Hand-over after the visit to a maker of 300 to 450 class model helicopters.

They need a small digital servo that sets the tail rotor's pitch. Their present one is too slow and fades in long hovers. They'd take 20,000 a year, at a factory cost below 15 euros.

**Fit.** The frame has a 23.5 × 12.5 mm cut-out in a 1.5 mm plate (2 mm on some kits) and takes M2 screws 28 mm apart. The servo tips in from above with its lead attached. It may reach 19 mm below the mounting face and 14 mm above. Above the plate, apart from the mounting points, it must stay within the cut-out's outline. Mass with lead: 15 g at most.

**Output.** Their arms fit a 25-tooth, 3.9 mm spline with an M2 screw, and are pushed on by thumb, say 30 N. The ball link sits 10 mm out. At 6 V they want 0.108 N m at stall and 60° in 0.035 s or less. The pushrod pulls 3 N steadily through an eight-minute flight. Working travel is 60° each way; on a lost signal the arm must not pass 100°. Free play at the arm: 1.5° at most.

**Electrical.** 4.8 to 6 V from the receiver, 6.6 W at most. Command pulses are centred on 1.5 ms, at up to 333 Hz. The receiver is up to 170 mm away and takes the universal three-pin plug at 2.54 mm pitch.

**Surroundings.** Dry weather, sun, dust and constant vibration. No water rating is asked. Clubs want to open it with a small screwdriver.

**Who makes it.** A small servo maker with hand assembly. Its finest gear hob is module 0.3.

**Design reasoning**

**What the tail asks of the output**

At stall, 0.108 N m on a 10 mm arm is 10.8 N at the pushrod. In flight the load is 3 N, or 0.030 N m, but it lasts eight minutes, so heat matters as much as peak torque. Turning 60° in 0.035 s means 286 rpm. Free play matters because the tail hunts inside it.

**A fast motor within 6.6 W**

I take a brushed coreless motor, 8 mm across and 10 long: 49,000 rpm at 6 V, and 1.2 mN m and 1.1 A at stall. A brushless motor would last longer, but needs six power switches instead of four and a more costly drive. The 15 euro aim decides against it.

Behind the switches about 1.16 mN m is left. With 65% gear efficiency the torque needs a ratio of 0.108 / (0.00116 × 0.65) = 143. The speed allows up to 49,000 / 286 = 171. I settle on 142.9, which gives 343 rpm.

**Why the train has four stages**

Three stages would mean fewer parts. But a 12 mm wide case with 1.3 mm walls leaves 9.4 mm inside. At module 0.3 that holds a last wheel of about 30 teeth, so the last ratio is 3. The other two stages would need 6.9 each: a 69-tooth wheel, 10.5 mm across even at module 0.15. It doesn't fit, and finer teeth would not forgive moulded centre distances.

Four stages do fit: 10 to 43 and 12 to 52 teeth at module 0.15, then 9 to 23 and 10 to 30 at module 0.3. Gears 1 and 3 share a pin at x = 0.2 mm from the case's middle. Gear 2 runs on a pin at x = 5.0, and the output stands at x = −5.8.

**A stack on upright axes**

The motor and the position sensor stand side by side, with the gears above and the board below. A motor lying along the case would save height, but needs a right-angle first mesh, finer than the hob can cut. Standing up, every mesh is a plain spur pair.

The motor's axis is only 0.8 mm from the far gear pin. A hood therefore covers the motor pinion and carries that pin on top. Gear 2 is cupped over the pin's boss, and gear 1 drops straight down beside the hood.

The stack has four case parts, with seams at 3.2, 12.8 and 17.2 mm. Stepped lips 0.8 mm high align them. Both covers and the gear deck are moulded in PA6-GF30, with 0.6° of draft on their outer walls.

**Getting the heat out of a hover**

Holding 3 N takes about 1.1 × 0.030 / 0.108 = 0.31 A. In a 5.5 ohm winding that is 0.5 W. A 1.9 mm nylon wall round 190 mm² of can, at 0.3 W/m K, would add about 17 K. The middle case is therefore aluminium 6063-T6, with the motor bonded in by heat-conducting adhesive.

Milling it from solid would waste machine time. An extruded section already has the sensor room in it, so only the ends, the bore, the notch and the screw holes are cut.

**Four centre distances in moulded nylon**

A milled metal deck would hold the shafts better, but costs machine time on every servo. I mould the deck and put the motor socket, both pin sockets and the output's lower guide in that one part. The aluminium bore is 8.2 mm, 0.1 clear all round, so it can't pull the motor off its place. The tooth backlash of 0.03 to 0.04 mm is there for moulded centres. The two fine meshes use up the mould's whole tolerance, so its core pins are corrected after the first shots.

**Gears that follow their loads**

At stall, with about 90% efficiency a stage, the tooth forces are 1.5, 5, 13 and 27 N from motor to output. The first two meshes are too fine for the hob. Their parts come off drawn pinion rod: brass C360 for the motor pinion and both wheels, phosphor bronze for pinion 1, whose wall is only 0.3 mm under its roots. Pinion 2 and both parts of gear 3 are hobbed in 42CrMo4, bought heat-treated and not hardened again, so their bores stay true.

Each compound gear is a wheel pressed on a pinion, since a drawn rod has only one tooth form and a hob cutting the pinion would run into the wheel. They run greased on hardened 1 mm needle rollers. On gear 3 the two tooth forces add to about 40 N at stall, or 12 MPa over 3.4 mm of bore.

**The output: bearing, stop and sensor**

The output gear and its spline are one piece of stainless steel 420. The spline is too fine for the hob, so the blank is metal injection moulded; the gear teeth are hobbed afterwards.

A 4 × 7 × 2 ball bearing sits just under the arm. At stall, arm and tooth forces together load it with up to 28 N. The lower hub sees up to 25 N, about 5 MPa on filled nylon, so a reamed bore serves and a second bearing is saved. A thumb's 30 N goes from the wheel into the deck's boss, at about 4 MPa.

A 1 mm steel pin under the wheel meets ribs on the deck at 90° each way. At 3 mm radius it carries 36 N at stall, or 13 MPa over the 0.8 × 3.4 mm where the rib cradles it.

A carbon potentiometer reads the output directly. Its slit shaft springs into a D-shaped hole, so it adds no lost motion. A magnetic sensor would not wear, but would cost more.

**Board, wires and lead**

The board lies on foam tape in the bottom cover. Its four switches are rated 2.9 A against 1.1 A at stall. Two wires run to the motor and three to the potentiometer, with slack to lift the board out. The flat lead is 200 mm long and leaves through a soft grommet, which the seam squeezes on the wires.

**Building it and opening it**

1. Press the pins into the deck, then bond in the motor with its pinion, and the potentiometer.
2. Slide on the aluminium.
3. Grease and lower gear 1, gear 2, the output and gear 3.
4. Fit the top cover with its bearing. The output shaft enters first, then the pins, then the lips.
5. Solder the wires, seat the board and close the bottom.
6. Drive four 1.2 × 20 screws from below into the top cover, then stick on the label.

The bearing slides on the shaft, so the cover lifts off by hand. Motor and potentiometer are bonded and can't be changed.

**Check against the brief**

- Cut-out: met, 23 × 12 mm body in 23.5 × 12.5, above the plate too.
- Tipping in with the lead: to be tested. A 2 mm plate will squeeze the lead's boot, by an estimated 0.35 mm.
- Depth and height: met, 17.2 mm of 19 below the mounting face and 12.4 of 14 above.
- Mounting screws: met, M2 holes at 28 mm.
- Mass: the pieces add up to 13.4 g before the lead's wires; to be tested against 15.
- Stall torque: 0.108 N m by calculation, with no margin; to be tested.
- Speed: 0.029 s for 60° at free-running speed, against 0.035. Whether starting fits into the 0.006 s left must be worked out from the rotor's inertia; starting and stopping to be tested, with the motor braked and not reversed, which stops it more slowly.
- Steady 3 N: 0.030 N m against 0.036 rated; temperature over a flight to be tested.
- Power: 6 V × 1.1 A = 6.6 W at stall, with no margin; to be tested with the firmware. The controller adds 0.06 W, and the switches' drop takes off about 0.2 W. If the bridge reversed the motor at full speed, its own voltage of nearly 6 V would add to the supply's, and 12 / 5.5 = 2.2 A would make 13 W. The firmware, which isn't part of this model, must therefore brake the motor until the potentiometer's reading stands still, and only then reverse it. Braking shorts the motor and draws nothing from the receiver; from a standstill the motor takes 6 / 5.5 = 1.1 A at most. The servo isn't released without this.
- Travel: the stops stand at 90° each way, past the 60° needed and short of the 100° allowed, and are sized for the stall torque; a hit at full speed is to be tested.
- Free play: to be tested. The teeth give 0.70°, and the play of bores and hub brings the sum to an estimated 1.15° at nominal sizes. At the mould's limit both gear pins stand 0.047 mm farther from the output, which adds 0.44° and makes 1.6° against 1.5: missed there. The core pins must be corrected for the last mesh too.
- Arm fit and thumb push: met, 25 teeth on 3.9 mm with an M2 thread; 30 N makes 4 MPa on a nylon that bears about 100.
- Plug and lead: met, universal plug at 2.54 mm, and 200 mm of lead for 170.
- Pulse and supply range: to be tested with the firmware.
- Sun, dust and vibration: to be tested; the joints have lips but no seals, and the bearing is open to dust round the shaft. If dust harms it, a shielded one must replace it, 2.5 mm wide and in a deeper seat.
- Opening: met, four cross-head screws.
- Cost: not costed; quotes for 20,000 a year must show it against the 15 euros. The brushed motor, single bearing, potentiometer, extrusion and moulded deck serve it.

The weak spots are my own trade-offs. Every gear train must be checked for free turning. The steel flanks see an estimated 1,100 MPa at stall, and this steel bears only about 750 for good, so their life needs testing; if they pit, they must be made of a harder one. The bridge has no current limit and relies on firmware to cut a long stall. If the firmware hangs, 6.6 W goes on heating a small closed case, which can burn a hand or start a fire. Before release the board must get a cut-out for long stalls that works without the firmware and takes no stall torque. This need is missed: the model doesn't have the cut-out. Still to be worked out are its circuit, a trip point that lets short stalls and a hover's 0.31 A through, and whether it fits on the board's upper side.

design.py (build123d, millimetres) builds the pieces and their assembly, and ends with product, the parts list, where each made piece names the folder of its shop programs. Its other words: bodies: what moves as one, the first standing still; joins: how the copies of a body hold; joints: a tree, each at 0 in the pose drawn; stops: copies that meet at the end of a range; couples: gears, screws, belts and cables; cables: drawn only; order: each copy with the way it comes from, and how far; show: about six seconds of the product at work; yearly: how many are made in a year; spec: the ratings, loads, sizes and flows of such a product; drives: what moves each axis; tools: tool points with their payload; tolerances: datums, sizes and fits that matter, by piece. Part 1 of 2:

FILE: design.py
"""Sub-micro digital tail servo: a coreless motor, four metal spur stages and a potentiometer in a stack of four case parts."""
import math

from build123d import *


# Case. The case parts have their origin under the middle of the case, so their heights are the product's.
CASE_L, CASE_W, CASE_R = 23, 12, 1
MIDDLE_Z, DECK_Z, TOP_Z = 3.2, 12.8, 17.2  # the three seams
HEIGHT = 29.6
DRAFT = 0.6  # degrees
WALL, DECK_WALL, ROOF_T = 1.3, 1.5, 1.0
FLOOR = 0.9
EDGE_R, BOTTOM_R = 0.15, 0.3
LEAD_IN, INSIDE_R = 0.3, 0.35
SEAM_BREAK = 0.06

# Stepped joints
LIP_L, LIP_T, LIP_R, LIP_H = 15.6, 0.62, 1.1, 0.8
LIP_PLAY = 0.06  # a side
REBATE_H = 1

# Case screws
SCREW_PITCH_X, SCREW_PITCH_Y = 20.4, 9.4
SCREW_D, SCREW_L, SCREW_PITCH = 1.2, 20, 0.3
SCREW_SHANK_D, SCREW_THREAD_L = 1.0, 5  # the thread is rolled on the end only
SCREW_HEAD_D, SCREW_HEAD_H = 2.2, 0.7
SCREW_CLEAR, SCREW_PILOT, PILOT_DEPTH = 1.3, 1.0, 4.4
SCREW_BOSS_R, ROOM_R = 1.5, 0.5
RELIEF, RELIEF_H, RELIEF_R = 2.5, 0.9, 1.1  # corner reliefs for the heads
CORNER_BLOCK = 3.15

# Mounting tabs, for M2 screws
TAB_SPAN, TAB_W, TAB_R, TAB_TOP = 32, 11.7, 2, 20.2
TAB_LINE_Z, TAB_STEP = 18.2, 0.07  # the mould's parting line runs round the tabs
TAB_HOLE_PITCH, TAB_HOLE_D = 28, 2.3
POCKET_L, POCKET_W, POCKET_R, POCKET_DEPTH = 3.2, 3.5, 1.1, 1.9
POCKET_PITCH_X, POCKET_PITCH_Y = 27.4, 6.8

# Roof: side views as (x, z)
SHOULDER = [(-11.5, 23.7), (-7.5, 24.7), (1.5, 24.1), (11.5, 23)]
ROOF_Z = 25.4
ROOF = [(-11.5, 24.3), (-8, ROOF_Z), (6.7, ROOF_Z), (11.5, 23.6)]
ROOF_L, ROOF_W, ROOF_R, ROOF_FOOT_Z, ROOF_LEAN = 22.8, 10.5, 1.1, 22.5, 5
ROOF_BLEND, ROOF_EDGE_R = 3, 0.3
BOSS_D, BOSS_TOP, SHAFT_HOLE_D = 8.2, 26.8, 4.3
LABEL_X, LABEL_L, LABEL_W, LABEL_R, LABEL_T = 3.2, 5.5, 8.3, 0.5, 0.1
RECESS_DEPTH, RECESS_GAP = 0.15, 0.15
CEILING = [(-11.5, 23), (3, 23), (11.5, 22)]
CORING_X, CORING_L, CORING_W, SEAT_RING_R = 3.1, 11.4, 8.2, 4.3
TIP_ROOM = 0.2  # round the output gear

# Gear train, 142.9 : 1. Each stage is (module, pinion teeth, wheel teeth).
STAGES = [(0.15, 10, 43), (0.15, 12, 52), (0.3, 9, 23), (0.3, 10, 30)]
PRESSURE_ANGLE, SHIFTS = 20, [0.4, 0.65, 0.4, 0.4]  # pinions are shifted out and wheels in
PINION_ADDENDUM = 0.9  # modules; it leaves a land on the pinions' tips
DEDENDUM, PINION_DEDENDA = 1.25, [1.4, 1.25, 1.25, 1.25]  # modules; the motor pinion's deeper roots leave room for the can's play in its socket
ROOT_FILLETS = [None, 0.2, None, None]  # modules; pinion 1 is too thin for deeper roots, so they are flat to clear the corners of the wheel's tips
WHEEL_ADDENDA = [1, 0.95, 1, 1]  # modules; the short tips of gear 2 leave room for the moulded centres to close in
BACKLASH = [0.04, 0.04, 0.04, 0.03]  # for moulded centres
PINION_THINNING = [0.02, 0.015, 0.02, 0.015]  # the rest of the backlash comes off the wheels; pinion 1 gives less, to keep the land on its tips
GEAR_BORES = {1: 1.02, 2: 1.01, 3: 1.01}  # reamed, and not hardened afterwards; pinion 1 is thin and closes under its wheel
CENTRES = [m * (pinion + wheel) / 2 for m, pinion, wheel in STAGES]
RATIOS = [wheel / pinion for m, pinion, wheel in STAGES]
OUTPUT_X = -5.8
MIDDLE_X = OUTPUT_X + CENTRES[3]
FAR_X = MIDDLE_X + CENTRES[1]
MOTOR_X = MIDDLE_X + CENTRES[0]
END_PLAY, FILM = 0.1, 0.05  # the gap over each gear stack, and the grease under each gear
THRUST_Z, FAR_THRUST_Z, PIN_BOSS_Z = 15.85, 19, 22.8  # the gears run between these faces
TOOTH_CHAMFER, BORE_CHAMFER = 0.12, 0.1
MOTOR_PINION_Z, MOTOR_PINION_H = 15.25, 1.5
MOTOR_PINION_BORE = 0.72  # slides on the motor's shaft and is bonded, so that no press loads hub or motor

# Compound gears. Each pinion's teeth are turned down to a stub, which is pressed into the toothed hole of its wheel up to the shoulder.
STUB_TOOTH_H, STUB_PRESS = 0.85, 0.015  # in modules, and tight on the tips; the flanks carry the torque
STUB_PROUD = 0.1  # the ends of pinions 2 and 3 are the thrust faces; gear 1 runs on its wheel
GEAR_1_Z, GEAR_1_FACE, PINION_1_H = THRUST_Z + FILM, 0.8, 3.1
PINION_1_Z, STUB_1 = GEAR_1_Z + FILM, GEAR_1_FACE - FILM
GEAR_2_Z, GEAR_2_FACE, GEAR_2_H, GEAR_2_HUB_D, GEAR_2_CUP_D = 17.85, 0.9, 2.5, 5, 3  # a cup over the far pin's boss
PINION_2_Z, PINION_TOP = FAR_THRUST_Z + FILM, PIN_BOSS_Z - END_PLAY
STUB_2, GEAR_2_CUP_H = GEAR_2_Z + GEAR_2_H - PINION_2_Z, PINION_2_Z + STUB_PROUD - GEAR_2_Z
GEAR_3_FACE = 1.2
PINION_3_Z, STUB_3 = PINION_1_Z + PINION_1_H + FILM, GEAR_3_FACE + STUB_PROUD
PINIONS = {1: (PINION_1_H, STUB_1), 2: (PINION_TOP - PINION_2_Z, STUB_2), 3: (PINION_TOP - PINION_3_Z, STUB_3)}  # (length, stub)

# Gear pins: pressed into the deck to the floor of their sockets, and a push fit without play in the cover
PIN_D, PIN_PRESS, PIN_BOSS_D, DECK_BOSS_D = 1.0, 0.01, 3, 2.6
MIDDLE_PIN_Z, MIDDLE_PIN_L, FAR_PIN_Z, FAR_PIN_L = 14.25, 10.3, 17.5, 6.8  # needle rollers
PINS = [(MIDDLE_X, MIDDLE_PIN_Z, MIDDLE_PIN_L, THRUST_Z), (FAR_X, FAR_PIN_Z, FAR_PIN_L, FAR_THRUST_Z)]  # (x, foot, length, mouth of the deck's socket)

# Output gear and shaft. The wheel stands on the deck's boss, which takes a push; a pull lifts its collar against the bearing.
HUB_Z, HUB_BORE, HUB_PLAY = 16.5, 2.8, 0.03  # the deck is reamed and the hub is ground
HUB_D = HUB_BORE - HUB_PLAY
OUTPUT_Z, OUTPUT_FACE = 19, 2.1
COLLAR_D = 4.4
JOURNAL_TOP = 26.5
JOURNAL_D = 3.99  # slides in the bearing, so that the cover lifts off the gears by hand
SPLINE_D, SPLINE_ROOT, SPLINE_TEETH, SPLINE_CHAMFER = 3.9, 3.45, 25, 0.25  # 25-tooth micro servo spline
ARM_THREAD, ARM_PITCH, ARM_SINK = 2, 0.4, 2.3  # M2 arm screw
ARM_THREAD_DEPTH, ARM_DRILL_DEPTH = 4.5, 5.8
KEY_DEPTH, KEY_MOUTH_D, KEY_FUNNEL_L = 2.2, 1.9, 1.5  # the D-shaped hole for the potentiometer's shaft; the funnel leaves its legs free to bend
KEY_PLAY, KEY_PRESS = 0.07, 0.05  # free along the shaft's slit, and tight across it: both legs spring in alike and slide without lost motion
STOP_RADIUS, STOP_PIN_D, STOP_PIN_L, STOP_HOLE = 3, 1.0, 6, 1.05  # set with retaining compound, and too long to leave its hole in the case
TRAVEL = 90  # each way
BEARING_BORE, BEARING_D, BEARING_W, BEARING_Z = 4, 7, 2, 23  # MR74
COLLAR_TOP = BEARING_Z - END_PLAY
SEAT_PRESS = 0.03
INNER_RING_D, RING_RELIEF_D, RING_RELIEF_H = 4.8, 5.8, 0.3

# Gear deck
SEAT_Z = 13.8  # motor and potentiometer butt here
HOOD_D, HOOD_BORE, HOOD_CEILING, HOOD_TOP = 4.6, 2.8, 16.9, 17.7  # over the motor's pinion
WHEEL_ROOM_R = 3.45  # free above gear 1, which drops straight down its pin
HUB_BOSS_D = 4.7
RIB_T = 0.9
STOP_T, STOP_TOP, STOP_SPAN = 2.4, 18.6, 9.1  # each stop takes 36 N at stall
CRADLE_R, CRADLE_DEPTH = 0.55, 0.2
POT_RIB_T, POT_RIB_PITCH = 0.8, 2.6
SKIRT_R = 4.9  # lengthens the motor's socket

# Motor and potentiometer
MOTOR_D, MOTOR_L, MOTOR_SHAFT_D, MOTOR_NOSE_D, MOTOR_NOSE_H = 8, 10, 0.7, 2.6, 0.5
MOTOR_TAG_PITCH, MOTOR_TAG_H = 5, 0.8
MOTOR_SOCKET = 8.02  # in the deck; this alone locates the motor
MOTOR_BORE, MOTOR_RING_R = 8.2, 5.1  # in the middle case; heat-conducting adhesive fills the gap
POT_W, POT_H, POT_R, POT_BUSH_H = 7, 3, 1, 0.8
POT_PEG_AT, POT_PEG_D, POT_PEG_H, POT_PEG_PLAY = (1.5, 2.6), 0.9, 0.6, 0.1  # it fits the deck one way only
POT_SHAFT_D, POT_SHAFT_TOP, POT_FLOAT = 1.5, 18.3, 0.05
POT_FLAT, POT_FLAT_L, POT_SLIT = 0.45, 3.6, 0.25  # the flat, from the axis; it faces +y when the wiper is at mid-track
POT_TAG_X, POT_TAG_PITCH, POT_TAG_H = 2.8, 1.6, 1
GLUE_GAP = 0.15  # across the potentiometer, which its bush centres

# Board. It ends short of the motor's tags, however the can is turned. All wires lie on surface pads, so its underside is flat.
BOARD_X0, BOARD_X1, BOARD_W, BOARD_T, BOARD_R = -8.1, 1.1, 9.1, 0.8, 0.5
TONGUE_X, TONGUE_W = -9.3, 5.2
PAD_X, PAD_L, PAD_W, PAD_T = (BOARD_X0 + BOARD_X1) / 2, 8.6, 8.4, 0.2
BOARD_Z = FLOOR + PAD_T
WIRE_D, WIRE_BEND = 0.55, 1.8
LEAD_PAD_X = -7.75
BRIDGE_X, BRIDGE_Y, LEG_Y = -3.5, -2.95, 0.8  # each motor pad lies between the two switches of its leg
MOTOR_PADS = [(BRIDGE_X, BRIDGE_Y + k * LEG_Y) for k in (1, -1)]
POT_PADS = [(-2.95, 0.25 + k * 1.1) for k in (1, 0, -1)]

# Lead, grommet and plug
LEAD_D, LEAD_Z = 1.15, 2.5
BOOT_L, BOOT_W, BOOT_H, BOOT_R = 3.3, 5.2, 2.35, 0.4  # low, so that the case tips into a 23.5 x 12.5 cut-out
NOTCH_W, NOTCH_H = 5, 2.15
NECK_W, NECK_L = 4.7, WALL + 0.05  # as high as the boot; the notch squeezes it on the lead by 17%
FLANGE_W, FLANGE_H, FLANGE_T = 5.8, 2.8, 0.8
GROMMET_SLOT_W, GROMMET_SLOT_H = 3 * LEAD_D, LEAD_D
PLUG_L, PLUG_W, PLUG_H, PLUG_PITCH, PLUG_KEY = 14, 7.9, 2.7, 2.54, 0.7  # universal servo plug
CONTACT_L, CONTACT_W = 11, 1.6
PLUG_AT = (-50, -46, PLUG_H / 2)

UP = (Align.CENTER, Align.CENTER, Align.MIN)
DOWN = (Align.CENTER, Align.CENTER, Align.MAX)


def level(z):
    return Plane.XY.offset(z)


def corners():
    return GridLocations(SCREW_PITCH_X, SCREW_PITCH_Y, 2, 2)


def polar(radius, angle):
    return radius * math.cos(angle), radius * math.sin(angle)


def tip_radius(stage, pinion=False):
    module, small, large = STAGES[stage]
    return module * (small / 2 + SHIFTS[stage] + PINION_ADDENDUM if pinion else large / 2 - SHIFTS[stage] + WHEEL_ADDENDA[stage])


def tooth_thinning(stage, pinion=False):
    return PINION_THINNING[stage] if pinion else BACKLASH[stage] - PINION_THINNING[stage]


def gear_outline(module, teeth, shift, thinning, tip_r, dedendum=DEDENDUM, root_fillet=None):
    """Involute spur teeth, the first one on +x. A root is one round, or a flat between two fillets."""
    pitch_r, alpha, step = module * teeth / 2, math.radians(PRESSURE_ANGLE), 2 * math.pi / teeth
    base_r, root_r = pitch_r * math.cos(alpha), pitch_r - module * (dedendum - shift)
    thickness = module * (math.pi / 2 + 2 * shift * math.tan(alpha)) - thinning

    def half_angle(radius):
        roll = math.acos(min(1, base_r / radius))
        return thickness / (2 * pitch_r) + (math.tan(alpha) - alpha) - (math.tan(roll) - roll)

    foot_r = root_r + (root_fillet or 0.25) * module  # the root is rounded within the tip clearance
    flank = [(r, half_angle(r)) for r in (foot_r + k / 4 * (tip_r - foot_r) for k in range(5))]
    foot, tip = flank[0][1], flank[-1][1]
    root = [(foot_r, foot), (root_r, step / 2), (foot_r, step - foot)]
    if root_fillet:
        fillet_r = root_fillet * module
        corner = [(foot_r - fillet_r * math.sin(t), foot + fillet_r * (1 - math.cos(t)) / root_r) for t in (0, math.pi / 4, math.pi / 2)]
        root = [*corner, root[1], *[(r, step - a) for r, a in reversed(corner)]]
    with BuildSketch() as outline:
        with BuildLine():
            for k in range(teeth):
                at = k * step
                for side in (-1, 1):
                    for arc in (flank[:3], flank[2:]):
                        ThreePointArc(*[polar(r, at + side * a) for r, a in arc])
                ThreePointArc(polar(tip_r, at - tip), polar(tip_r, at), polar(tip_r, at + tip))
                for first in range(0, len(root) - 1, 2):
                    ThreePointArc(*[polar(r, at + a) for r, a in root[first:first + 3]])
        make_face()
    return outline.sketch


def pinion_outline(stage):
    module, teeth, _ = STAGES[stage]
    return gear_outline(module, teeth, SHIFTS[stage], tooth_thinning(stage, pinion=True), tip_radius(stage, pinion=True), PINION_DEDENDA[stage], ROOT_FILLETS[stage])


def wheel_outline(stage):
    module, _, teeth = STAGES[stage]
    return gear_outline(module, teeth, -SHIFTS[stage], tooth_thinning(stage), tip_radius(stage))


def root_radius(stage):
    """Of that stage's pinion."""
    module, teeth, _ = STAGES[stage]
    return module * (teeth / 2 + SHIFTS[stage] - PINION_DEDENDA[stage])


def stub_radius(stage):
    return root_radius(stage) + STUB_TOOTH_H * STAGES[stage][0]


def toothed_hole(stage):
    """Takes the stub of that stage's pinion."""
    with BuildSketch() as outline:
        add(pinion_outline(stage))
        Circle(stub_radius(stage), mode=Mode.INTERSECT)
    return outline.sketch


def meshing(stage, wheel_angle, toward):
    """The angle of that stage's pinion when its wheel stands at wheel_angle; toward is the way from wheel to pinion."""
    return toward + 180 + 180 / STAGES[stage][1] - (wheel_angle - toward) * RATIOS[stage]


def room_outline(z, wall=WALL):
    """The inside of a case part, between its four screw bosses."""
    with BuildSketch(level(z)) as outline:
        Rectangle(CASE_L - 2 * WALL, CASE_W - 2 * wall)
        with corners():
            Circle(SCREW_BOSS_R, mode=Mode.SUBTRACT)
        fillet(outline.vertices(), ROOM_R)
    return outline.sketch


def lip_span(wall=WALL):
    return CASE_W - 2 * (wall - LIP_T)


def joint_outline(z, play=0, wall=WALL):
    """The outside of the lips of a stepped joint; with play, their rebate."""
    with BuildSketch(level(z)) as outline:
        RectangleRounded(LIP_L + 2 * play, lip_span(wall) + 2 * play, LIP_R + play)
    return outline.sketch


def lips(wall=WALL):
    """The two lips of a stepped joint, standing on z = 0, with their lead-in."""
    with BuildPart() as pair:
        extrude(joint_outline(0, wall=wall), amount=LIP_H)
        chamfer(pair.edges().group_by(Axis.Z)[-1], LEAD_IN)
        Box(CASE_L, CASE_W - 2 * wall, LIP_H, align=UP, mode=Mode.SUBTRACT)
    return pair.part


def socket(d, depth):
    """The room of a round seat that rises from z = 0, with its lead-in."""
    with BuildPart() as room:
        Cylinder(d / 2, depth, align=UP)
        Cone(d / 2 + LEAD_IN, d / 2, LEAD_IN, align=UP)
    return room.part


def hanging(x, z):
    """Turns a feature over, so that it runs down from z."""
    return Location((x, 0, z), (180, 0, 0))


def side_view(points, drop=0, blend=0):
    """All that lies under a line of (x, z) points, to be extruded across the case."""
    with BuildSketch(Plane.XZ) as outline:
        Polygon((points[0][0], TOP_Z), (points[-1][0], TOP_Z), *[(x, z - drop) for x, z in reversed(points)], align=None)
        if blend:
            fillet([v for v in outline.vertices() if points[0][0] + 1 < v.X < points[-1][0] - 1], blend)
    return outline.sketch


def bottom_room():
    with BuildPart() as room:
        with BuildSketch(level(MIDDLE_Z)) as outline:
            Rectangle(CASE_L - 2 * WALL, CASE_W - 2 * WALL)
            with GridLocations(CASE_L, CASE_W, 2, 2):
                Rectangle(2 * CORNER_BLOCK, 2 * CORNER_BLOCK, mode=Mode.SUBTRACT)
            fillet([v for v in outline.vertices() if abs(v.X) < CASE_L / 2 - 2 and abs(v.Y) < CASE_W / 2 - 2], RELIEF_R)
        extrude(amount=FLOOR - MIDDLE_Z, taper=DRAFT)
        fillet(room.edges().group_by(Axis.Z)[0], INSIDE_R)
    return room.part


def bottom_body():
    with BuildPart() as body:
        with BuildSketch(level(MIDDLE_Z)):
            RectangleRounded(CASE_L, CASE_W, CASE_R)
        extrude(amount=-MIDDLE_Z, taper=DRAFT)
        fillet(body.edges().group_by(Axis.Z)[0], BOTTOM_R)
        with BuildSketch():  # reliefs for the screw heads
            with GridLocations(CASE_L, CASE_W, 2, 2):
                RectangleRounded(2 * RELIEF, 2 * RELIEF, RELIEF_R)
        extrude(amount=RELIEF_H, mode=Mode.SUBTRACT)
    return body.part


def make_bottom_cover():
    with BuildPart() as cover:
        add(bottom_body())
        add(bottom_room(), mode=Mode.SUBTRACT)
        with Locations((0, 0, MIDDLE_Z)):
            add(lips())
        with Locations((0, 0, RELIEF_H)), corners():
            Cylinder(SCREW_CLEAR / 2, MIDDLE_Z, align=UP, mode=Mode.SUBTRACT)
        with Locations((WALL / 2 - CASE_L / 2, 0, LEAD_Z)):  # notch for the grommet
            Box(2 * WALL, NOTCH_W, NOTCH_H, mode=Mode.SUBTRACT)
    return cover.part


def sensor_room():
    """The inside of a case part, up to the ring round the motor."""
    with BuildSketch() as outline:
        add(room_outline(0))
        with Locations((MOTOR_X, 0)):
            Circle(MOTOR_RING_R, mode=Mode.SUBTRACT)
        split(bisect_by=Plane.YZ.offset(MOTOR_X - MOTOR_D / 2 + 0.2), keep=Keep.BOTTOM)
        fillet([v for v in outline.vertices() if v.X > 0], ROOM_R)
    return outline.sketch


def middle_section(bore):
    """The extruded section: a bore for the motor and a room for the sensor and the wires."""
    with BuildSketch() as section:
        RectangleRounded(CASE_L, CASE_W, CASE_R)
        add(sensor_room(), mode=Mode.SUBTRACT)
        with Locations((MOTOR_X, 0)):
            Circle(bore / 2, mode=Mode.SUBTRACT)
    return section.sketch


def make_middle_case():
    with BuildPart() as case:
        with BuildSketch(level(MIDDLE_Z)):
            add(middle_section(MOTOR_BORE))
        extrude(amount=DECK_Z - MIDDLE_Z)
        with BuildSketch(level(MIDDLE_Z), level(DECK_Z - REBATE_H)):  # rebates for the lips, widened round the motor
            add(joint_outline(0, LIP_PLAY))
            with Locations((MOTOR_X, 0)):
                Circle(MOTOR_RING_R)
        extrude(amount=REBATE_H, mode=Mode.SUBTRACT)
        with Locations((MOTOR_X, 0, DECK_Z - REBATE_H)):  # lead-in for the motor
            Cone(MOTOR_BORE / 2, MOTOR_BORE / 2 + LEAD_IN, LEAD_IN, align=DOWN, mode=Mode.SUBTRACT)
        with Locations((0, 0, DECK_Z)), corners():
            Hole(SCREW_CLEAR / 2)
        with Locations((WALL / 2 - CASE_L / 2, 0, LEAD_Z)):  # notch for the grommet
            Box(2 * WALL, NOTCH_W, NOTCH_H, mode=Mode.SUBTRACT)
    return case.part


def hood_outline(z):
    with BuildSketch(level(z)) as outline:
        with Locations((MOTOR_X, 0)):
            Circle(HOOD_D / 2)
        split(bisect_by=Plane.YZ.offset(MIDDLE_X + WHEEL_ROOM_R))
    return outline.sketch


def pinion_room():
    """The room under the hood; it opens toward gear 1 and through the floor."""
    with BuildPart() as room:
        with Locations((MOTOR_X, 0, SEAT_Z)):
            Cylinder(HOOD_BORE / 2, HOOD_CEILING - SEAT_Z, align=UP)
        split(bisect_by=Plane.YZ.offset(MIDDLE_X + WHEEL_ROOM_R))
        with Locations((MOTOR_X, 0, SEAT_Z)):
            Cylinder(HOOD_BORE / 2, FLOOR, align=UP)
    return room.part


def output_support():
    """The boss that guides the output's hub all round and bears its thrust, with a stop from there to each side wall."""
    with BuildPart() as support:
        with BuildSketch(level(SEAT_Z + FLOOR)):
            with Locations((OUTPUT_X, 0)):
                Circle(HUB_BOSS_D / 2)
        extrude(amount=OUTPUT_Z - SEAT_Z - FLOOR, taper=DRAFT)
        with BuildSketch(level(SEAT_Z + FLOOR)):
            with Locations((OUTPUT_X + STOP_PIN_D / 2 - CRADLE_DEPTH + STOP_T / 2, 0)):
                Rectangle(STOP_T, STOP_SPAN)
            with Locations((OUTPUT_X + STOP_PIN_D / 2 - CRADLE_R, 0)), GridLocations(0, 2 * STOP_RADIUS, 1, 2):  # cradles for the stop pin
                Circle(CRADLE_R, mode=Mode.SUBTRACT)
        extrude(amount=STOP_TOP - SEAT_Z - FLOOR)
        with Locations((MIDDLE_X, 0, SEAT_Z + FLOOR)):
            Cone(WHEEL_ROOM_R, WHEEL_ROOM_R + 0.05, OUTPUT_Z - SEAT_Z - FLOOR, align=UP, mode=Mode.SUBTRACT)
    return support.part


def deck_room():
    with BuildPart() as room:
        extrude(room_outline(TOP_Z, DECK_WALL), amount=SEAT_Z + FLOOR - TOP_Z, taper=DRAFT)
        fillet(room.edges().group_by(Axis.Z)[0], INSIDE_R)
    return room.part


def deck_underside():
    """The motor's socket, and a cored room whose ribs and peg hole locate the potentiometer."""
    depth, seat = SEAT_Z - DECK_Z, POT_W + GLUE_GAP
    with BuildPart() as room:
        with BuildSketch(level(DECK_Z)):
            add(sensor_room())
            with Locations((OUTPUT_X + seat / 2, 0)):
                Rectangle(POT_W / 2, POT_RIB_T, align=(Align.MIN, Align.CENTER), mode=Mode.SUBTRACT)
            with Locations((OUTPUT_X, 0)), GridLocations(POT_RIB_PITCH, (CASE_W + seat) / 2, 2, 2):
                Rectangle(POT_RIB_T, (CASE_W - seat) / 2, mode=Mode.SUBTRACT)
        extrude(amount=depth)
        with BuildSketch(level(DECK_Z)):  # lead-in on the ribs
            with Locations((OUTPUT_X, 0)):
                RectangleRounded(seat + 2 * LEAD_IN, seat + 2 * LEAD_IN, POT_R + LEAD_IN)
        extrude(amount=LEAD_IN, taper=45)
        with Locations((OUTPUT_X, 0, SEAT_Z)):
            add(socket(HUB_BORE, POT_BUSH_H))
            with Locations(POT_PEG_AT):
                Cylinder((POT_PEG_D + POT_PEG_PLAY) / 2, POT_PEG_H + 2 * END_PLAY, align=UP)
        with Locations((MOTOR_X, 0, DECK_Z - LIP_H)):
            add(socket(MOTOR_SOCKET, depth + LIP_H))
    return room.part


def make_gear_deck():
    floor_z = SEAT_Z + FLOOR
    with BuildPart() as deck:
        with BuildSketch(level(DECK_Z)):
            RectangleRounded(CASE_L, CASE_W, CASE_R)
        extrude(amount=TOP_Z - DECK_Z, taper=DRAFT)
        chamfer(deck.edges().group_by(Axis.Z)[-1], SEAM_BREAK)
        add(deck_room(), mode=Mode.SUBTRACT)
        with Locations((0, 0, TOP_Z)):
            add(lips(DECK_WALL))
        with Locations(hanging(0, DECK_Z)):
            add(lips())
        with Locations((MOTOR_X, 0, DECK_Z)):
            Cylinder(SKIRT_R, LIP_H, align=DOWN)
        add(output_support())
        extrude(hood_outline(floor_z), amount=HOOD_CEILING - floor_z)
        extrude(hood_outline(HOOD_CEILING), amount=HOOD_TOP - HOOD_CEILING, taper=DRAFT)
        for (x, foot, _, mouth), base in zip(PINS, (floor_z, HOOD_TOP)):  # pin bosses; their tops are thrust faces
            with Locations((x, 0, base)):
                Cylinder(DECK_BOSS_D / 2, mouth - base, align=UP)
            with Locations(hanging(x, mouth)):
                add(socket(PIN_D - PIN_PRESS, mouth - foot), mode=Mode.SUBTRACT)
        add(pinion_room(), mode=Mode.SUBTRACT)
        add(deck_underside(), mode=Mode.SUBTRACT)
        with Locations(hanging(OUTPUT_X, OUTPUT_Z)):
            add(socket(HUB_BORE, OUTPUT_Z - SEAT_Z), mode=Mode.SUBTRACT)
        with Locations((0, 0, TOP_Z)), corners():
            Hole(SCREW_CLEAR / 2)
    return deck.part


def raised_roof():
    with BuildPart() as roof:
        with BuildSketch(level(ROOF_FOOT_Z)):
            RectangleRounded(ROOF_L, ROOF_W, ROOF_R)
        extrude(amount=BOSS_TOP - ROOF_FOOT_Z, taper=ROOF_LEAN)
        extrude(side_view(ROOF, blend=ROOF_BLEND), amount=CASE_W, both=True, mode=Mode.INTERSECT)
        top = [f for f in roof.faces() if f.normal_at().Z > 0.5]
        rim = [e for f in top for e in f.edges() if sum(e in g.edges() for g in top) == 1]
        fillet(rim, ROOF_EDGE_R)
    return roof.part


def top_body():
    """The walls of the top cover, up to the curved shoulders."""
    with BuildPart() as body:
        with BuildSketch(level(TOP_Z)):
            RectangleRounded(CASE_L, CASE_W, CASE_R)
        extrude(amount=ROOF_Z - TOP_Z, taper=DRAFT)
        with BuildSketch(Plane.XZ) as side:
            with BuildLine():
                Polyline(SHOULDER[1], SHOULDER[0], (-CASE_L / 2, TOP_Z), (CASE_L / 2, TOP_Z), SHOULDER[3])
                ThreePointArc(*SHOULDER[1:])
            make_face()
            fillet(side.vertices().sort_by(Axis.Y)[-1], ROOF_BLEND)
        extrude(amount=CASE_W, both=True, mode=Mode.INTERSECT)
        top = [f for f in body.faces() if f.normal_at().Z > 0.5]
        rim = [e for f in top for e in f.edges() if sum(e in g.edges() for g in top) == 1]
        fillet(rim, EDGE_R)
    return body.part


def tabs():
    with BuildPart() as plate:
        with BuildSketch(level(TAB_LINE_Z)):
            RectangleRounded(TAB_SPAN, TAB_W, TAB_R)
        extrude(amount=TAB_TOP - TAB_LINE_Z, taper=DRAFT)
        with BuildSketch(level(TAB_LINE_Z)):
            RectangleRounded(TAB_SPAN - 2 * TAB_STEP, TAB_W - 2 * TAB_STEP, TAB_R - TAB_STEP)
        extrude(amount=TOP_Z - TAB_LINE_Z, taper=DRAFT)
        with BuildSketch(level(TAB_TOP)):
            with GridLocations(POCKET_PITCH_X, POCKET_PITCH_Y, 2, 2):
                RectangleRounded(POCKET_L, POCKET_W, POCKET_R)
        extrude(amount=-POCKET_DEPTH, taper=3 * DRAFT, mode=Mode.SUBTRACT)
        fillet(plate.edges().filter_by_position(Axis.Z, TAB_TOP - POCKET_DEPTH - 0.01, TAB_TOP - POCKET_DEPTH + 0.01), 2 * EDGE_R)
        fillet(plate.edges().group_by(Axis.Z)[-1], EDGE_R)  # the rim and the pockets' mouths
        with Locations(level(TAB_TOP)), GridLocations(TAB_HOLE_PITCH, 0, 2, 1):
            CounterSinkHole(TAB_HOLE_D / 2, TAB_HOLE_D / 2 + 0.1, counter_sink_angle=90)
    return plate.part


def roof_coring():
    """The hollow in the raised roof."""
    foot = CEILING[-1][1]
    with BuildPart() as coring:
        with BuildSketch(level(foot)):
            with Locations((CORING_X, 0)):
                RectangleRounded(CORING_L, CORING_W, ROOM_R)
        extrude(amount=ROOF_Z - foot, taper=DRAFT)
        with Locations((OUTPUT_X, 0, foot)):  # the ring round the bearing
            Cone(SEAT_RING_R, SEAT_RING_R + 0.05, ROOF_Z - foot, align=UP, mode=Mode.SUBTRACT)
        extrude(side_view(ROOF, drop=ROOF_T), amount=CASE_W, both=True, mode=Mode.INTERSECT)
    return coring.part


def gear_room():
    """The inside of the top cover."""
    with BuildPart() as room:
        extrude(room_outline(TOP_Z), amount=ROOF_Z - TOP_Z, taper=DRAFT)
        with BuildSketch(level(TOP_Z)):  # the end wall is scalloped for the output gear
            with Locations((OUTPUT_X, 0)):
                Circle(tip_radius(3) + TIP_ROOM)
        extrude(amount=ROOF_Z - TOP_Z, taper=DRAFT)
        extrude(side_view(CEILING), amount=CASE_W, both=True, mode=Mode.INTERSECT)
        add(roof_coring())
        with BuildSketch(level(PIN_BOSS_Z)):  # pin bosses, tied to the bearing seat by a rib
            with Locations((MIDDLE_X, 0), (FAR_X, 0)):
                Circle(PIN_BOSS_D / 2)
        extrude(amount=ROOF_Z - PIN_BOSS_Z, mode=Mode.SUBTRACT)
        with Locations(((OUTPUT_X + FAR_X) / 2, 0, BEARING_Z)):
            Box(FAR_X - OUTPUT_X, RIB_T, ROOF_Z - BEARING_Z, align=UP, mode=Mode.SUBTRACT)
        with Locations((OUTPUT_X, 0, BEARING_Z)):  # bearing seat, relieved over the inner ring
            add(socket(BEARING_D - SEAT_PRESS, BEARING_W))
            Cylinder(RING_RELIEF_D / 2, BEARING_W + RING_RELIEF_H, align=UP)
            Cylinder(SHAFT_HOLE_D / 2, BOSS_TOP - BEARING_Z, align=UP)
        for x, foot, length, _ in PINS:
            with Locations((x, 0, PIN_BOSS_Z)):
                add(socket(PIN_D, foot + length + END_PLAY - PIN_BOSS_Z))
        with Locations((0, 0, TOP_Z)), corners():
            Cylinder(SCREW_PILOT / 2, PILOT_DEPTH, align=UP)
        extrude(joint_outline(TOP_Z, LIP_PLAY, DECK_WALL), amount=REBATE_H)
    return room.part


def make_top_cover():
    with BuildPart() as cover:
        add(top_body())
        add(raised_roof())
        add(tabs())
        with BuildSketch(level(SHOULDER[0][1])):
            with Locations((OUTPUT_X, 0)):
                Circle(BOSS_D / 2)
        extrude(amount=BOSS_TOP - SHOULDER[0][1], taper=DRAFT)
        fillet(cover.edges().group_by(Axis.Z)[-1], EDGE_R)
        with BuildSketch(level(ROOF_Z)):  # recess for the label
            with Locations((LABEL_X, 0)):
                RectangleRounded(LABEL_L + 2 * RECESS_GAP, LABEL_W + 2 * RECESS_GAP, LABEL_R + RECESS_GAP)
        extrude(amount=-RECESS_DEPTH, mode=Mode.SUBTRACT)
        add(gear_room(), mode=Mode.SUBTRACT)
    return cover.part


def make_label():
    with BuildPart() as label:
        with BuildSketch():
            RectangleRounded(LABEL_L, LABEL_W, LABEL_R)
        extrude(amount=LABEL_T)
    return label.part


def turned(profile):
    """The body of revolution of a profile of (radius, z) that starts and ends at its end faces."""
    with BuildPart() as body:
        with BuildSketch(Plane.XZ):
            Polygon((0, profile[0][1]), *profile, (0, profile[-1][1]), align=None)
        revolve(axis=Axis.Z)
    return body.part


def chamfered_teeth(tip_r, foot, top, lower=True):
    """The profile that breaks the ends of teeth between two heights; it passes outside their tips."""
    inner, outer, rise = tip_r - TOOTH_CHAMFER, tip_r + TOOTH_CHAMFER, 2 * TOOTH_CHAMFER
    return [*([(inner, foot), (outer, foot + rise)] if lower else [(outer, foot)]), (outer, top - rise), (inner, top)]


def stub_profile(stage):
    """Its lead-in ends under the roots, so that the end face is a plain ring."""
    stub_r, end_r = stub_radius(stage) + STUB_PRESS / 2, root_radius(stage) - 0.02
    return [(end_r, 0), (stub_r, stub_r - end_r), (stub_r, PINIONS[stage][1])]


def reamed_bore(d, length):
    with BuildPart() as room:
        Cylinder(d / 2, length, align=UP)
        Cone(d / 2 + BORE_CHAMFER, d / 2, BORE_CHAMFER, align=UP)
        with Locations((0, 0, length)):
            Cone(d / 2, d / 2 + BORE_CHAMFER, BORE_CHAMFER, align=DOWN)
    return room.part


# The teeth of module 0.15 come from drawn pinion rod, since they are too fine for the hob
def make_motor_pinion():
    with BuildPart() as pinion:
        extrude(pinion_outline(0), amount=MOTOR_PINION_H)
        add(turned(chamfered_teeth(tip_radius(0, pinion=True), 0, MOTOR_PINION_H)), mode=Mode.INTERSECT)
        add(reamed_bore(MOTOR_PINION_BORE, MOTOR_PINION_H), mode=Mode.SUBTRACT)
    return pinion.part


def make_pinion(stage):
    """The pinion of compound gear 1, 2 or 3, with the end of its stub at z = 0."""
    length, stub = PINIONS[stage]
    with BuildPart() as pinion:
        extrude(pinion_outline(stage), amount=length)
        add(turned(stub_profile(stage) + chamfered_teeth(tip_radius(stage, pinion=True), stub, length, lower=False)), mode=Mode.INTERSECT)
        add(reamed_bore(GEAR_BORES[stage], length), mode=Mode.SUBTRACT)
    return pinion.part


def plain_wheel(stage, face):
    with BuildPart() as wheel:
        extrude(wheel_outline(stage), amount=face)
        add(turned(chamfered_teeth(tip_radius(stage), 0, face)), mode=Mode.INTERSECT)
    return wheel.part


def make_gear_1():
    with BuildPart() as wheel:
        add(plain_wheel(0, GEAR_1_FACE))
        extrude(toothed_hole(1), amount=GEAR_1_FACE, mode=Mode.SUBTRACT)
    return wheel.part


def make_gear_2():
    with BuildPart() as wheel:
        add(plain_wheel(1, GEAR_2_FACE))
        Cylinder(GEAR_2_HUB_D / 2, GEAR_2_H, align=UP)
        Cylinder(GEAR_2_CUP_D / 2, GEAR_2_CUP_H, align=UP, mode=Mode.SUBTRACT)
        extrude(toothed_hole(2), amount=GEAR_2_H, mode=Mode.SUBTRACT)
    return wheel.part


def make_gear_3():
    with BuildPart() as wheel:
        add(plain_wheel(2, GEAR_3_FACE))
        extrude(toothed_hole(3), amount=GEAR_3_FACE, mode=Mode.SUBTRACT)
    return wheel.part


def spline():
    """Straight serrations with a chamfered end; z = 0 is the underside of the output gear."""
    foot, top, step = JOURNAL_TOP - OUTPUT_Z, HEIGHT - OUTPUT_Z, 2 * math.pi / SPLINE_TEETH
    tooth = ((SPLINE_ROOT, -0.42), (SPLINE_D, -0.1), (SPLINE_D, 0.1), (SPLINE_ROOT, 0.42))
    end = SPLINE_D / 2 - SPLINE_CHAMFER
    with BuildPart() as teeth:
        with BuildSketch(level(foot)):
            Polygon(*[polar(d / 2, (k + share) * step) for k in range(SPLINE_TEETH) for d, share in tooth], align=None)
        extrude(amount=top - foot)
        add(turned([(end + 1, foot), (end + 1, top - 1), (end, top)]), mode=Mode.INTERSECT)
    return teeth.part


def key_hole():
    """D-shaped, with a funnel. Its flat lies a quarter turn from the stop pin, so the wiper is at mid-track when the output is centred."""
    radius, flat, hub = (POT_SHAFT_D + KEY_PLAY) / 2, POT_FLAT - KEY_PRESS / 2, HUB_Z - OUTPUT_Z
    with BuildPart() as room:
        with BuildSketch(level(hub)):
            with Locations((0, (KEY_PLAY + KEY_PRESS) / 2)):
                Circle(radius)
            with Locations((0, flat)):
                Rectangle(2 * radius, radius, align=(Align.CENTER, Align.MIN), mode=Mode.SUBTRACT)
        extrude(amount=KEY_DEPTH)
        with Locations((0, 0, hub)):
            Cone(KEY_MOUTH_D / 2, KEY_MOUTH_D / 2 - 2 * LEAD_IN, KEY_FUNNEL_L, align=UP)
    return room.part


def output_blank(stock=0):
    """The output gear before its teeth and round holes are cut; stock is left on hub and journal for grinding."""
    # Moulded, since the spline is too fine for the hob
    hub, collar, top = HUB_Z - OUTPUT_Z, COLLAR_TOP - OUTPUT_Z, JOURNAL_TOP - OUTPUT_Z
    hub_r, journal, tip_r = HUB_D / 2 + stock, JOURNAL_D / 2 + stock, tip_radius(3)
    with BuildPart() as blank:
        add(turned([(HUB_D / 2 - LEAD_IN, hub), (hub_r, hub + LEAD_IN + stock), (hub_r, 0), (tip_r - TOOTH_CHAMFER, 0), (tip_r, TOOTH_CHAMFER),
                    (tip_r, OUTPUT_FACE - TOOTH_CHAMFER), (tip_r - TOOTH_CHAMFER, OUTPUT_FACE), (COLLAR_D / 2, OUTPUT_FACE), (COLLAR_D / 2, collar),
                    (journal, collar), (journal, top - LEAD_IN), (SPLINE_D / 2 + 0.01, top)]))
        add(spline())
        add(key_hole(), mode=Mode.SUBTRACT)
    return blank.part


def make_output_gear():
    module, _, teeth = STAGES[3]
    with BuildPart() as gear:
        add(output_blank())
        with BuildSketch():  # the tooth gaps
            Circle(tip_radius(3) + 2 * module)
            add(gear_outline(module, teeth, -SHIFTS[3], tooth_thinning(3), tip_radius(3) + module / 10), mode=Mode.SUBTRACT)
        extrude(amount=OUTPUT_FACE, mode=Mode.SUBTRACT)
        with Locations((0, 0, HEIGHT - OUTPUT_Z)):
            CounterSinkHole(ARM_THREAD / 2, ARM_SINK / 2, ARM_THREAD_DEPTH, 90)
            Hole((ARM_THREAD - ARM_PITCH) / 2, ARM_DRILL_DEPTH)
        with Locations((-STOP_RADIUS, 0, OUTPUT_FACE)):
            Hole(STOP_HOLE / 2)
    return gear.part


def make_pin(length):
    with BuildPart() as pin:
        Cylinder(PIN_D / 2, length, align=UP)
        chamfer(pin.edges().filter_by(GeomType.CIRCLE), 0.1)
    return pin.part


def make_bearing_inner():
    with BuildPart() as ring:
        Cylinder(INNER_RING_D / 2, BEARING_W, align=UP)
        Hole(BEARING_BORE / 2)
    return ring.part


def make_bearing_outer():
    with BuildPart() as ring:
        Cylinder(BEARING_D / 2, BEARING_W, align=UP)
        chamfer(ring.edges().filter_by(GeomType.CIRCLE), 0.1)
        Hole(INNER_RING_D / 2 + 0.05)
        with Locations((0, 0, 0), (0, 0, BEARING_W)):
            Cylinder(BEARING_D / 2 - 0.4, 0.4, mode=Mode.SUBTRACT)
    return ring.part


def make_motor_can():
    with BuildPart() as can:
        Cylinder(MOTOR_D / 2, MOTOR_L, align=DOWN)
        fillet(can.edges().group_by(Axis.Z)[-1], 0.3)
        Cylinder(MOTOR_NOSE_D / 2, MOTOR_NOSE_H, align=UP)
        with Locations((0, 0, -MOTOR_L)):  # the brush cap lies inside the rim
            Cylinder(MOTOR_D / 2 - 0.4, 0.2, align=UP, mode=Mode.SUBTRACT)
        with Locations((0, 0, 0.2 - MOTOR_L)), GridLocations(0, MOTOR_TAG_PITCH, 1, 2):  # solder tags
            Box(0.3, 0.9, MOTOR_TAG_H + 0.2, align=DOWN)
        with Locations((0, 0, MOTOR_NOSE_H)):
            Hole(MOTOR_SHAFT_D / 2 + 0.02, MOTOR_L - 0.5)
    return can.part


def make_motor_shaft():
    with BuildPart() as shaft:
        with Locations((0, 0, 1.05 - MOTOR_L)):
            Cylinder(MOTOR_SHAFT_D / 2, MOTOR_PINION_Z + MOTOR_PINION_H - SEAT_Z + MOTOR_L - 1.05, align=UP)
        chamfer(shaft.edges().group_by(Axis.Z)[-1], 0.1)
    return shaft.part


def make_pot_body():
    with BuildPart() as body:
        with BuildSketch():
            RectangleRounded(POT_W, POT_W, POT_R)
        extrude(amount=-POT_H)
        Cylinder(HUB_D / 2, POT_BUSH_H, align=UP)
        with Locations(POT_PEG_AT):
            Cylinder(POT_PEG_D / 2, POT_PEG_H, align=UP)
        chamfer(body.edges().filter_by_position(Axis.Z, POT_PEG_H - 0.01, POT_PEG_H + 0.01), 0.2)
        with Locations((POT_TAG_X, 0, -POT_H)), GridLocations(0, POT_TAG_PITCH, 1, 3):  # solder tags
            Box(0.3, 0.8, POT_TAG_H, align=DOWN)
        with Locations((0, 0, POT_BUSH_H)):
            Hole(POT_SHAFT_D / 2 + 0.02, POT_H)
    return body.part


def make_pot_shaft():
    """A D-shaft whose end is slit into two springy legs."""
    foot, top = POT_BUSH_H - POT_H + POT_FLOAT, POT_SHAFT_TOP - SEAT_Z
    with BuildPart() as shaft:
        with Locations((0, 0, foot)):
            Cylinder(POT_SHAFT_D / 2, top - foot, align=UP)
        with Locations((0, POT_FLAT + POT_SHAFT_D / 2, top)):
            Box(2 * POT_SHAFT_D, POT_SHAFT_D, POT_FLAT_L, align=DOWN, mode=Mode.SUBTRACT)
        chamfer(shaft.edges().group_by(Axis.Z)[-1], 0.2)
        with Locations((0, (POT_FLAT - POT_SHAFT_D / 2) / 2, top)):
            Box(2 * POT_SHAFT_D, POT_SLIT, POT_FLAT_L, align=DOWN, mode=Mode.SUBTRACT)
    return shaft.part


def board_outline():
    with BuildSketch() as outline:
        with Locations((BOARD_X1, 0)):
            Rectangle(BOARD_X1 - BOARD_X0, BOARD_W, align=(Align.MAX, Align.CENTER))
            Rectangle(BOARD_X1 - TONGUE_X, TONGUE_W, align=(Align.MAX, Align.CENTER))
        fillet(outline.vertices(), BOARD_R)
    return outline.sketch


def make_control_board():
    with BuildPart() as board:
        extrude(board_outline(), amount=BOARD_T)
    return board.part


def make_board_pad():
    with BuildPart() as pad:
        with BuildSketch():
            RectangleRounded(PAD_L, PAD_W, CASE_R)
        extrude(amount=PAD_T)
    return pad.part


def grommet_body():
    """x = 0 is the end face of the case; the boot points to -x."""
    with BuildPart() as body:
        with BuildSketch(Plane.YZ):
            RectangleRounded(FLANGE_W, BOOT_H, BOOT_R)
        with BuildSketch(Plane.YZ.offset(-BOOT_L)):
            RectangleRounded(BOOT_W, BOOT_H, BOOT_R)
        loft()
        with BuildSketch(Plane.YZ):
            Rectangle(NECK_W, BOOT_H)
        extrude(amount=NECK_L)
        with BuildSketch(Plane.YZ.offset(NECK_L)):
            RectangleRounded(FLANGE_W, FLANGE_H, BOOT_R)
        extrude(amount=FLANGE_T)
    return body.part


def make_grommet():
    with BuildPart() as grommet:
        add(grommet_body())
        with BuildSketch(Plane.YZ):
            SlotOverall(GROMMET_SLOT_W, GROMMET_SLOT_H)
        extrude(amount=BOOT_L, both=True, mode=Mode.SUBTRACT)
    return grommet.part


def make_case_screw():
    with BuildPart() as screw:
        Cylinder(SCREW_HEAD_D / 2, SCREW_HEAD_H, align=UP)
        fillet(screw.edges().group_by(Axis.Z)[-1], 0.3)
        with Locations((0, 0, SCREW_HEAD_H)), PolarLocations(0, 2, angular_range=180):  # cross recess
            Box(1.3, 0.3, 0.45, align=DOWN, mode=Mode.SUBTRACT)
        Cylinder(SCREW_SHANK_D / 2, SCREW_L, align=DOWN)
        with Locations((0, 0, -SCREW_L)):
            Cylinder(SCREW_D / 2, SCREW_THREAD_L, align=UP)
        chamfer(screw.edges().group_by(Axis.Z)[0], 0.2)
    return screw.part


def make_plug_housing():
    """The wires enter at x = 0; two bevels key it."""
    with BuildPart() as plug:
        with BuildSketch(Plane.YZ) as section:
            Rectangle(PLUG_W, PLUG_H)
            chamfer(section.vertices().group_by(Axis.Y)[-1], PLUG_KEY)
        extrude(amount=PLUG_L)
        with GridLocations(0, PLUG_PITCH, 1, 3):
            along = (Align.MIN, Align.CENTER, Align.CENTER)
            Box(PLUG_L - 1, CONTACT_W, CONTACT_W, align=along, mode=Mode.SUBTRACT)
            Box(PLUG_L, 0.9, 0.9, align=along, mode=Mode.SUBTRACT)
            with Locations((PLUG_L / 2, 0, 0)):  # latch windows
                Box(3, 1.2, PLUG_H, align=UP, mode=Mode.SUBTRACT)
    return plug.part


def make_plug_contact():
    with BuildPart() as contact:
        Box(CONTACT_L, CONTACT_W, CONTACT_W, align=(Align.MAX, Align.CENTER, Align.CENTER))
        Box(CONTACT_L / 2, 0.7, 0.7, align=(Align.MAX, Align.CENTER, Align.CENTER), mode=Mode.SUBTRACT)  # takes a 0.64 square pin
    return contact.part

if __name__ == "__main__":
    screw, contact = make_case_screw(), make_plug_contact()
    turn_3 = meshing(3, 0, 0)
    turn_2 = meshing(2, turn_3, 0)
    turn_1 = meshing(1, turn_2, 180)
    motor_turn = meshing(0, turn_1, 0)
    assembly = Compound(children=[
        Location((0, 0, 0)) * make_bottom_cover(),  # Bottom cover-1
        Location((0, 0, 0)) * make_middle_case(),  # Middle case-1
        Location((0, 0, 0)) * make_gear_deck(),  # Gear deck-1
        Location((0, 0, 0)) * make_top_cover(),  # Top cover-1
        Location((LABEL_X, 0, ROOF_Z - RECESS_DEPTH)) * make_label(),  # Label-1
        *[Location((p.position.X, p.position.Y, RELIEF_H), (180, 0, 0)) * screw for p in corners().locations],  # Case screw
        Location((MOTOR_X, 0, SEAT_Z)) * make_motor_can(),  # Motor can-1
        Location((MOTOR_X, 0, SEAT_Z)) * make_motor_shaft(),  # Motor shaft-1
        Location((MOTOR_X, 0, MOTOR_PINION_Z), (0, 0, motor_turn)) * make_motor_pinion(),  # Motor pinion-1
        Location((MIDDLE_X, 0, MIDDLE_PIN_Z)) * make_pin(MIDDLE_PIN_L),  # Middle pin-1
        Location((FAR_X, 0, FAR_PIN_Z)) * make_pin(FAR_PIN_L),  # Far pin-1
        Location((MIDDLE_X, 0, GEAR_1_Z), (0, 0, turn_1)) * make_gear_1(),  # First gear-1
        Location((MIDDLE_X, 0, PINION_1_Z), (0, 0, turn_1)) * make_pinion(1),  # First pinion-1
        Location((FAR_X, 0, GEAR_2_Z), (0, 0, turn_2)) * make_gear_2(),  # Second gear-1
        Location((FAR_X, 0, PINION_2_Z), (0, 0, turn_2)) * make_pinion(2),  # Second pinion-1
        Location((MIDDLE_X, 0, PINION_TOP - STUB_3), (0, 0, turn_3)) * make_gear_3(),  # Third gear-1
        Location((MIDDLE_X, 0, PINION_TOP), (180, 0, -turn_3)) * make_pinion(3),  # Third pinion-1
        Location((OUTPUT_X, 0, OUTPUT_Z)) * make_output_gear(),  # Output gear-1
        Location((OUTPUT_X - STOP_RADIUS, 0, OUTPUT_Z + OUTPUT_FACE - STOP_PIN_L)) * make_pin(STOP_PIN_L),  # Stop pin-1
        Location((OUTPUT_X, 0, BEARING_Z)) * make_bearing_inner(),  # Bearing inner ring-1
        Location((OUTPUT_X, 0, BEARING_Z)) * make_bearing_outer(),  # Bearing outer ring-1
        Location((OUTPUT_X, 0, SEAT_Z)) * make_pot_body(),  # Potentiometer body-1
        Location((OUTPUT_X, 0, SEAT_Z)) * make_pot_shaft(),  # Potentiometer shaft-1
        Location((PAD_X, 0, FLOOR)) * make_board_pad(),  # Board pad-1
        Location((0, 0, BOARD_Z)) * make_control_board(),  # Control board-1
        Location((-CASE_L / 2, 0, LEAD_Z)) * make_grommet(),  # Grommet-1
        Location(PLUG_AT) * make_plug_housing(),  # Plug housing-1
        *[Location(PLUG_AT) * Location((PLUG_L - 1, k * PLUG_PITCH, 0)) * contact for k in (-1, 0, 1)],  # Plug contact
    ])

# The lead is 200 long outside the case. Its middle line: (x, y, z, heading, spacing of the wires).
LEAD_PATH = [
    (LEAD_PAD_X, 0, LEAD_Z, 180, LEAD_D),
    (-CASE_L / 2, 0, LEAD_Z, 180, LEAD_D),
    (-CASE_L / 2 - BOOT_L, 0, LEAD_Z, 180, LEAD_D),
    (-22, -0.6, 2, 184, LEAD_D),
    (-38, -0.8, 1.8, 179, LEAD_D),
    (-57, 0.3, 1.5, 177, LEAD_D),
    (-72, 1.5, 0.9, 176, LEAD_D),
    (-95, 1.5, 0.6, 190, LEAD_D),
    (-116, -22, 0.6, 270, LEAD_D),
    (-93, PLUG_AT[1], 0.6, 0, LEAD_D),
    (PLUG_AT[0] - 10, PLUG_AT[1], PLUG_AT[2], 0, LEAD_D),
    (PLUG_AT[0] - 1, PLUG_AT[1], PLUG_AT[2], 0, PLUG_PITCH),
    (PLUG_AT[0] + PLUG_L - 1 - CONTACT_L, PLUG_AT[1], PLUG_AT[2], 0, PLUG_PITCH),
]


def lead_wire(side, finish):
    through = []
    for x, y, z, heading, spacing in LEAD_PATH:
        dx, dy = polar(1, math.radians(heading))
        through.append(["case", [x - side * spacing * dy, y + side * spacing * dx, z], [dx, dy, 0]])
    return {"d": LEAD_D, "finish": finish, "through": through}


def motor_wire(side, pad, finish):
    """From a motor tag under the web of the middle case, and over a slack loop down to the board."""
    x, y = pad
    run_z, bend = SEAT_Z - MOTOR_L - MOTOR_TAG_H / 2, WIRE_BEND
    loop_x, loop_y = x - 0.5, y - 0.4  # it leans away from the sensor's wires
    across = [-1, -1, 0] if side > 0 else [-1, 0, 0]  # the wire of the far tag crosses under the can
    return {"d": WIRE_D, "finish": finish, "through": [
        ["case", [MOTOR_X - 0.15, side * MOTOR_TAG_PITCH / 2, run_z], across],
        ["case", [loop_x + 2 * bend, loop_y, run_z], [-1, 0, 0]],
        ["case", [loop_x + bend, loop_y, run_z + bend], [0, 0, 1]],
        ["case", [loop_x + bend, loop_y, run_z + 2 * bend], [0, 0, 1]],
        ["case", [loop_x, loop_y, run_z + 3 * bend], [-1, 0, 0]],
        ["case", [loop_x - bend, loop_y, run_z + 2 * bend], [0, 0, -1]],
        ["case", [x, y, BOARD_Z + BOARD_T], [0, 0, -1]]]}


def sensor_wire(side, pad, finish):
    """From a tag of the potentiometer over a loop toward the cable end, whose 8 of slack lets the board out of the case."""
    x, y = pad
    tag_x, tag_y, tag_z, loop_x = OUTPUT_X + POT_TAG_X, side * POT_TAG_PITCH, SEAT_Z - POT_H - POT_TAG_H, OUTPUT_X - 1
    return {"d": WIRE_D, "finish": finish, "through": [
        ["case", [tag_x, tag_y, tag_z], [0, 0, -1]],
        ["case", [tag_x - WIRE_BEND, tag_y, tag_z - WIRE_BEND], [-1, 0, 0]],
        ["case", [loop_x, tag_y, tag_z - WIRE_BEND], [-1, 0, 0]],
        ["case", [loop_x - WIRE_BEND, tag_y, tag_z - 2 * WIRE_BEND], [0, 0, -1]],
        ["case", [loop_x, tag_y, tag_z - 3 * WIRE_BEND], [1, 0, 0]],
        ["case", [x - WIRE_BEND, y, tag_z - 3 * WIRE_BEND], [1, 0, 0]],
        ["case", [x, y, tag_z - 4 * WIRE_BEND], [0, 0, -1]],
        ["case", [x, y, BOARD_Z + BOARD_T], [0, 0, -1]]]}


def spindle(name, x, z):
    return {"name": name, "type": "hinge", "on": "case", "moves": name, "at": [x, 0, z], "axis": [0, 0, 1]}


MOTOR = "coreless DC motor 8 x 10, shaft 0.7, 6 V, 49000 rpm, stall 1.2 mN m at 1.1 A"
POT = "servo potentiometer 7 mm, 5k linear, 220 deg, locating peg, slit bronze D-shaft 1.5"
BEARING = "ball bearing MR74, open, greased, 4 x 7 x 2"
PLUG = "receiver plug, universal 3-pin connector, 2.54 mm, 6 V DC supply and signal, 3 A"
GREASE = "synthetic (PAO) lithium gear grease with PTFE, NLGI 1, safe on plastics"  # 0.1 g in all
CORED_BAND, MOTOR_BAND, BEARING_BAND, SEAT_POSITION = [-0.03, 0.03], [-0.02, 0.065], [-0.04, 0.045], 0.095
CASE_PLASTIC = {"material": "PA6-GF30", "finish": "black plastic"}
GEAR_BRASS = {"material": "brass C360", "finish": "brass"}
GEAR_STEEL = {"material": "alloy steel 42CrMo4", "finish": "blackened steel"}  # quenched and tempered bar, cut as sold at 30 HRC

product = {
    "name": "Sub-micro digital tail servo",
    "yearly": 20000,
    "pieces": {
        "Bottom cover": {"folder": "bottom_cover", **CASE_PLASTIC},
        "Middle case": {"folder": "middle_case", "material": "aluminium 6063-T6", "finish": "#f0f1f3 anodised aluminium"},
        "Gear deck": {"folder": "gear_deck", **CASE_PLASTIC},
        "Top cover": {"folder": "top_cover", **CASE_PLASTIC},
        "Label": {"folder": "label", "material": "PET", "finish": "black plastic"},
        "Motor pinion": {"folder": "motor_pinion", **GEAR_BRASS},
        "First gear": {"folder": "first_gear", **GEAR_BRASS},
        "First pinion": {"folder": "first_pinion", "material": "phosphor bronze", "finish": "bronze"},
        "Second gear": {"folder": "second_gear", **GEAR_BRASS},
        "Second pinion": {"folder": "second_pinion", **GEAR_STEEL},
        "Third gear": {"folder": "third_gear", **GEAR_STEEL},
        "Third pinion": {"folder": "third_pinion", **GEAR_STEEL},
        "Output gear": {"folder": "output_gear", "material": "stainless steel 420", "finish": "stainless steel"},
        "Control board": {"folder": "control_board", "material": "FR4", "finish": "green"},
        "Board pad": {"folder": "board_pad", "material": "foam", "finish": "dark grey foam"},
        "Grommet": {"folder": "grommet", "material": "TPE", "finish": "black rubber"},
        "Case screw": {"bought": "thread-forming screw 1.2 x 20, cross pan head, nickel plated", "material": "steel", "finish": "nickel", "grams": 0.16,
                       "threads": [{"male": True, "d": SCREW_D, "pitch": -SCREW_PITCH, "from": [0, 0, SCREW_THREAD_L - SCREW_L], "to": [0, 0, -SCREW_L]}]},
        "Motor can": {"bought": MOTOR, "material": "steel, nickel plated", "finish": "nickel", "grams": 2.2},
        "Motor shaft": {"bought": MOTOR, "material": "stainless steel", "finish": "steel", "grams": 0.035},
        "Middle pin": {"bought": "needle roller 1 x 10.3, hardened and ground", "material": "bearing steel 100Cr6", "finish": "steel", "grams": 0.063},
        "Far pin": {"bought": "needle roller 1 x 6.8, hardened and ground", "material": "bearing steel 100Cr6", "finish": "steel", "grams": 0.04},
        "Stop pin": {"bought": "hardened dowel pin 1 m6 x 6, steel, ISO 8734", "material": "bearing steel 100Cr6", "finish": "steel", "grams": 0.04},
        "Bearing inner ring": {"bought": BEARING, "material": "bearing steel 100Cr6", "finish": "steel", "grams": 0.08},
        "Bearing outer ring": {"bought": BEARING, "material": "bearing steel 100Cr6", "finish": "steel", "grams": 0.15},
        "Potentiometer body": {"bought": POT, "material": "PBT, carbon track, brass tags", "finish": "dark green plastic", "grams": 0.3},
        "Potentiometer shaft": {"bought": POT, "material": "phosphor bronze", "finish": "bronze", "grams": 0.08},
        "Plug housing": {"bought": PLUG, "material": "PA6", "finish": "black plastic", "grams": 0.22},
        "Plug contact": {"bought": PLUG, "material": "phosphor bronze, gold flash", "finish": "gold", "grams": 0.06},
    },
    "bodies": {
        "case": ["Gear deck-1"],
        "output": ["Output gear-1", "Stop pin-1", "Bearing inner ring-1", "Potentiometer shaft-1"],
        "third gear": ["Third gear-1", "Third pinion-1"],
        "second gear": ["Second gear-1", "Second pinion-1"],
        "first gear": ["First gear-1", "First pinion-1"],
        "rotor": ["Motor shaft-1", "Motor pinion-1"],
    },
    "joins": [
        ["Motor pinion-1", "Motor shaft-1", "glue"],  # retaining compound: 15 MPa holds 15 mN m, against 1.2 at stall
        *[[f"{gear} pinion-1", f"{gear} gear-1", "press"] for gear in ("First", "Second", "Third")],
        ["Middle pin-1", "Gear deck-1", "press"],
        ["Far pin-1", "Gear deck-1", "press"],
        ["Stop pin-1", "Output gear-1", "glue"],
        ["Potentiometer shaft-1", "Output gear-1", "press"],  # a sprung push fit that slides along the axis
        ["Bearing outer ring-1", "Top cover-1", "press"],
        ["Motor can-1", "Gear deck-1", "glue"],
        ["Motor can-1", "Middle case-1", "glue"],
        ["Potentiometer body-1", "Gear deck-1", "glue"],
        ["Board pad-1", "Bottom cover-1", "glue"],  # pad and label are self-adhesive and peel off
        ["Control board-1", "Board pad-1", "glue"],
        ["Label-1", "Top cover-1", "glue"],
    ],
    "joints": [
        {**spindle("output", OUTPUT_X, BEARING_Z), "range": [-TRAVEL, TRAVEL]},
        spindle("third gear", MIDDLE_X, PINION_3_Z),
        spindle("second gear", FAR_X, GEAR_2_Z),
        spindle("first gear", MIDDLE_X, GEAR_1_Z),
        spindle("rotor", MOTOR_X, SEAT_Z),
    ],
    "stops": [{"joint": "output", "at": end, "between": ["Stop pin-1", "Gear deck-1"]} for end in (-TRAVEL, TRAVEL)],
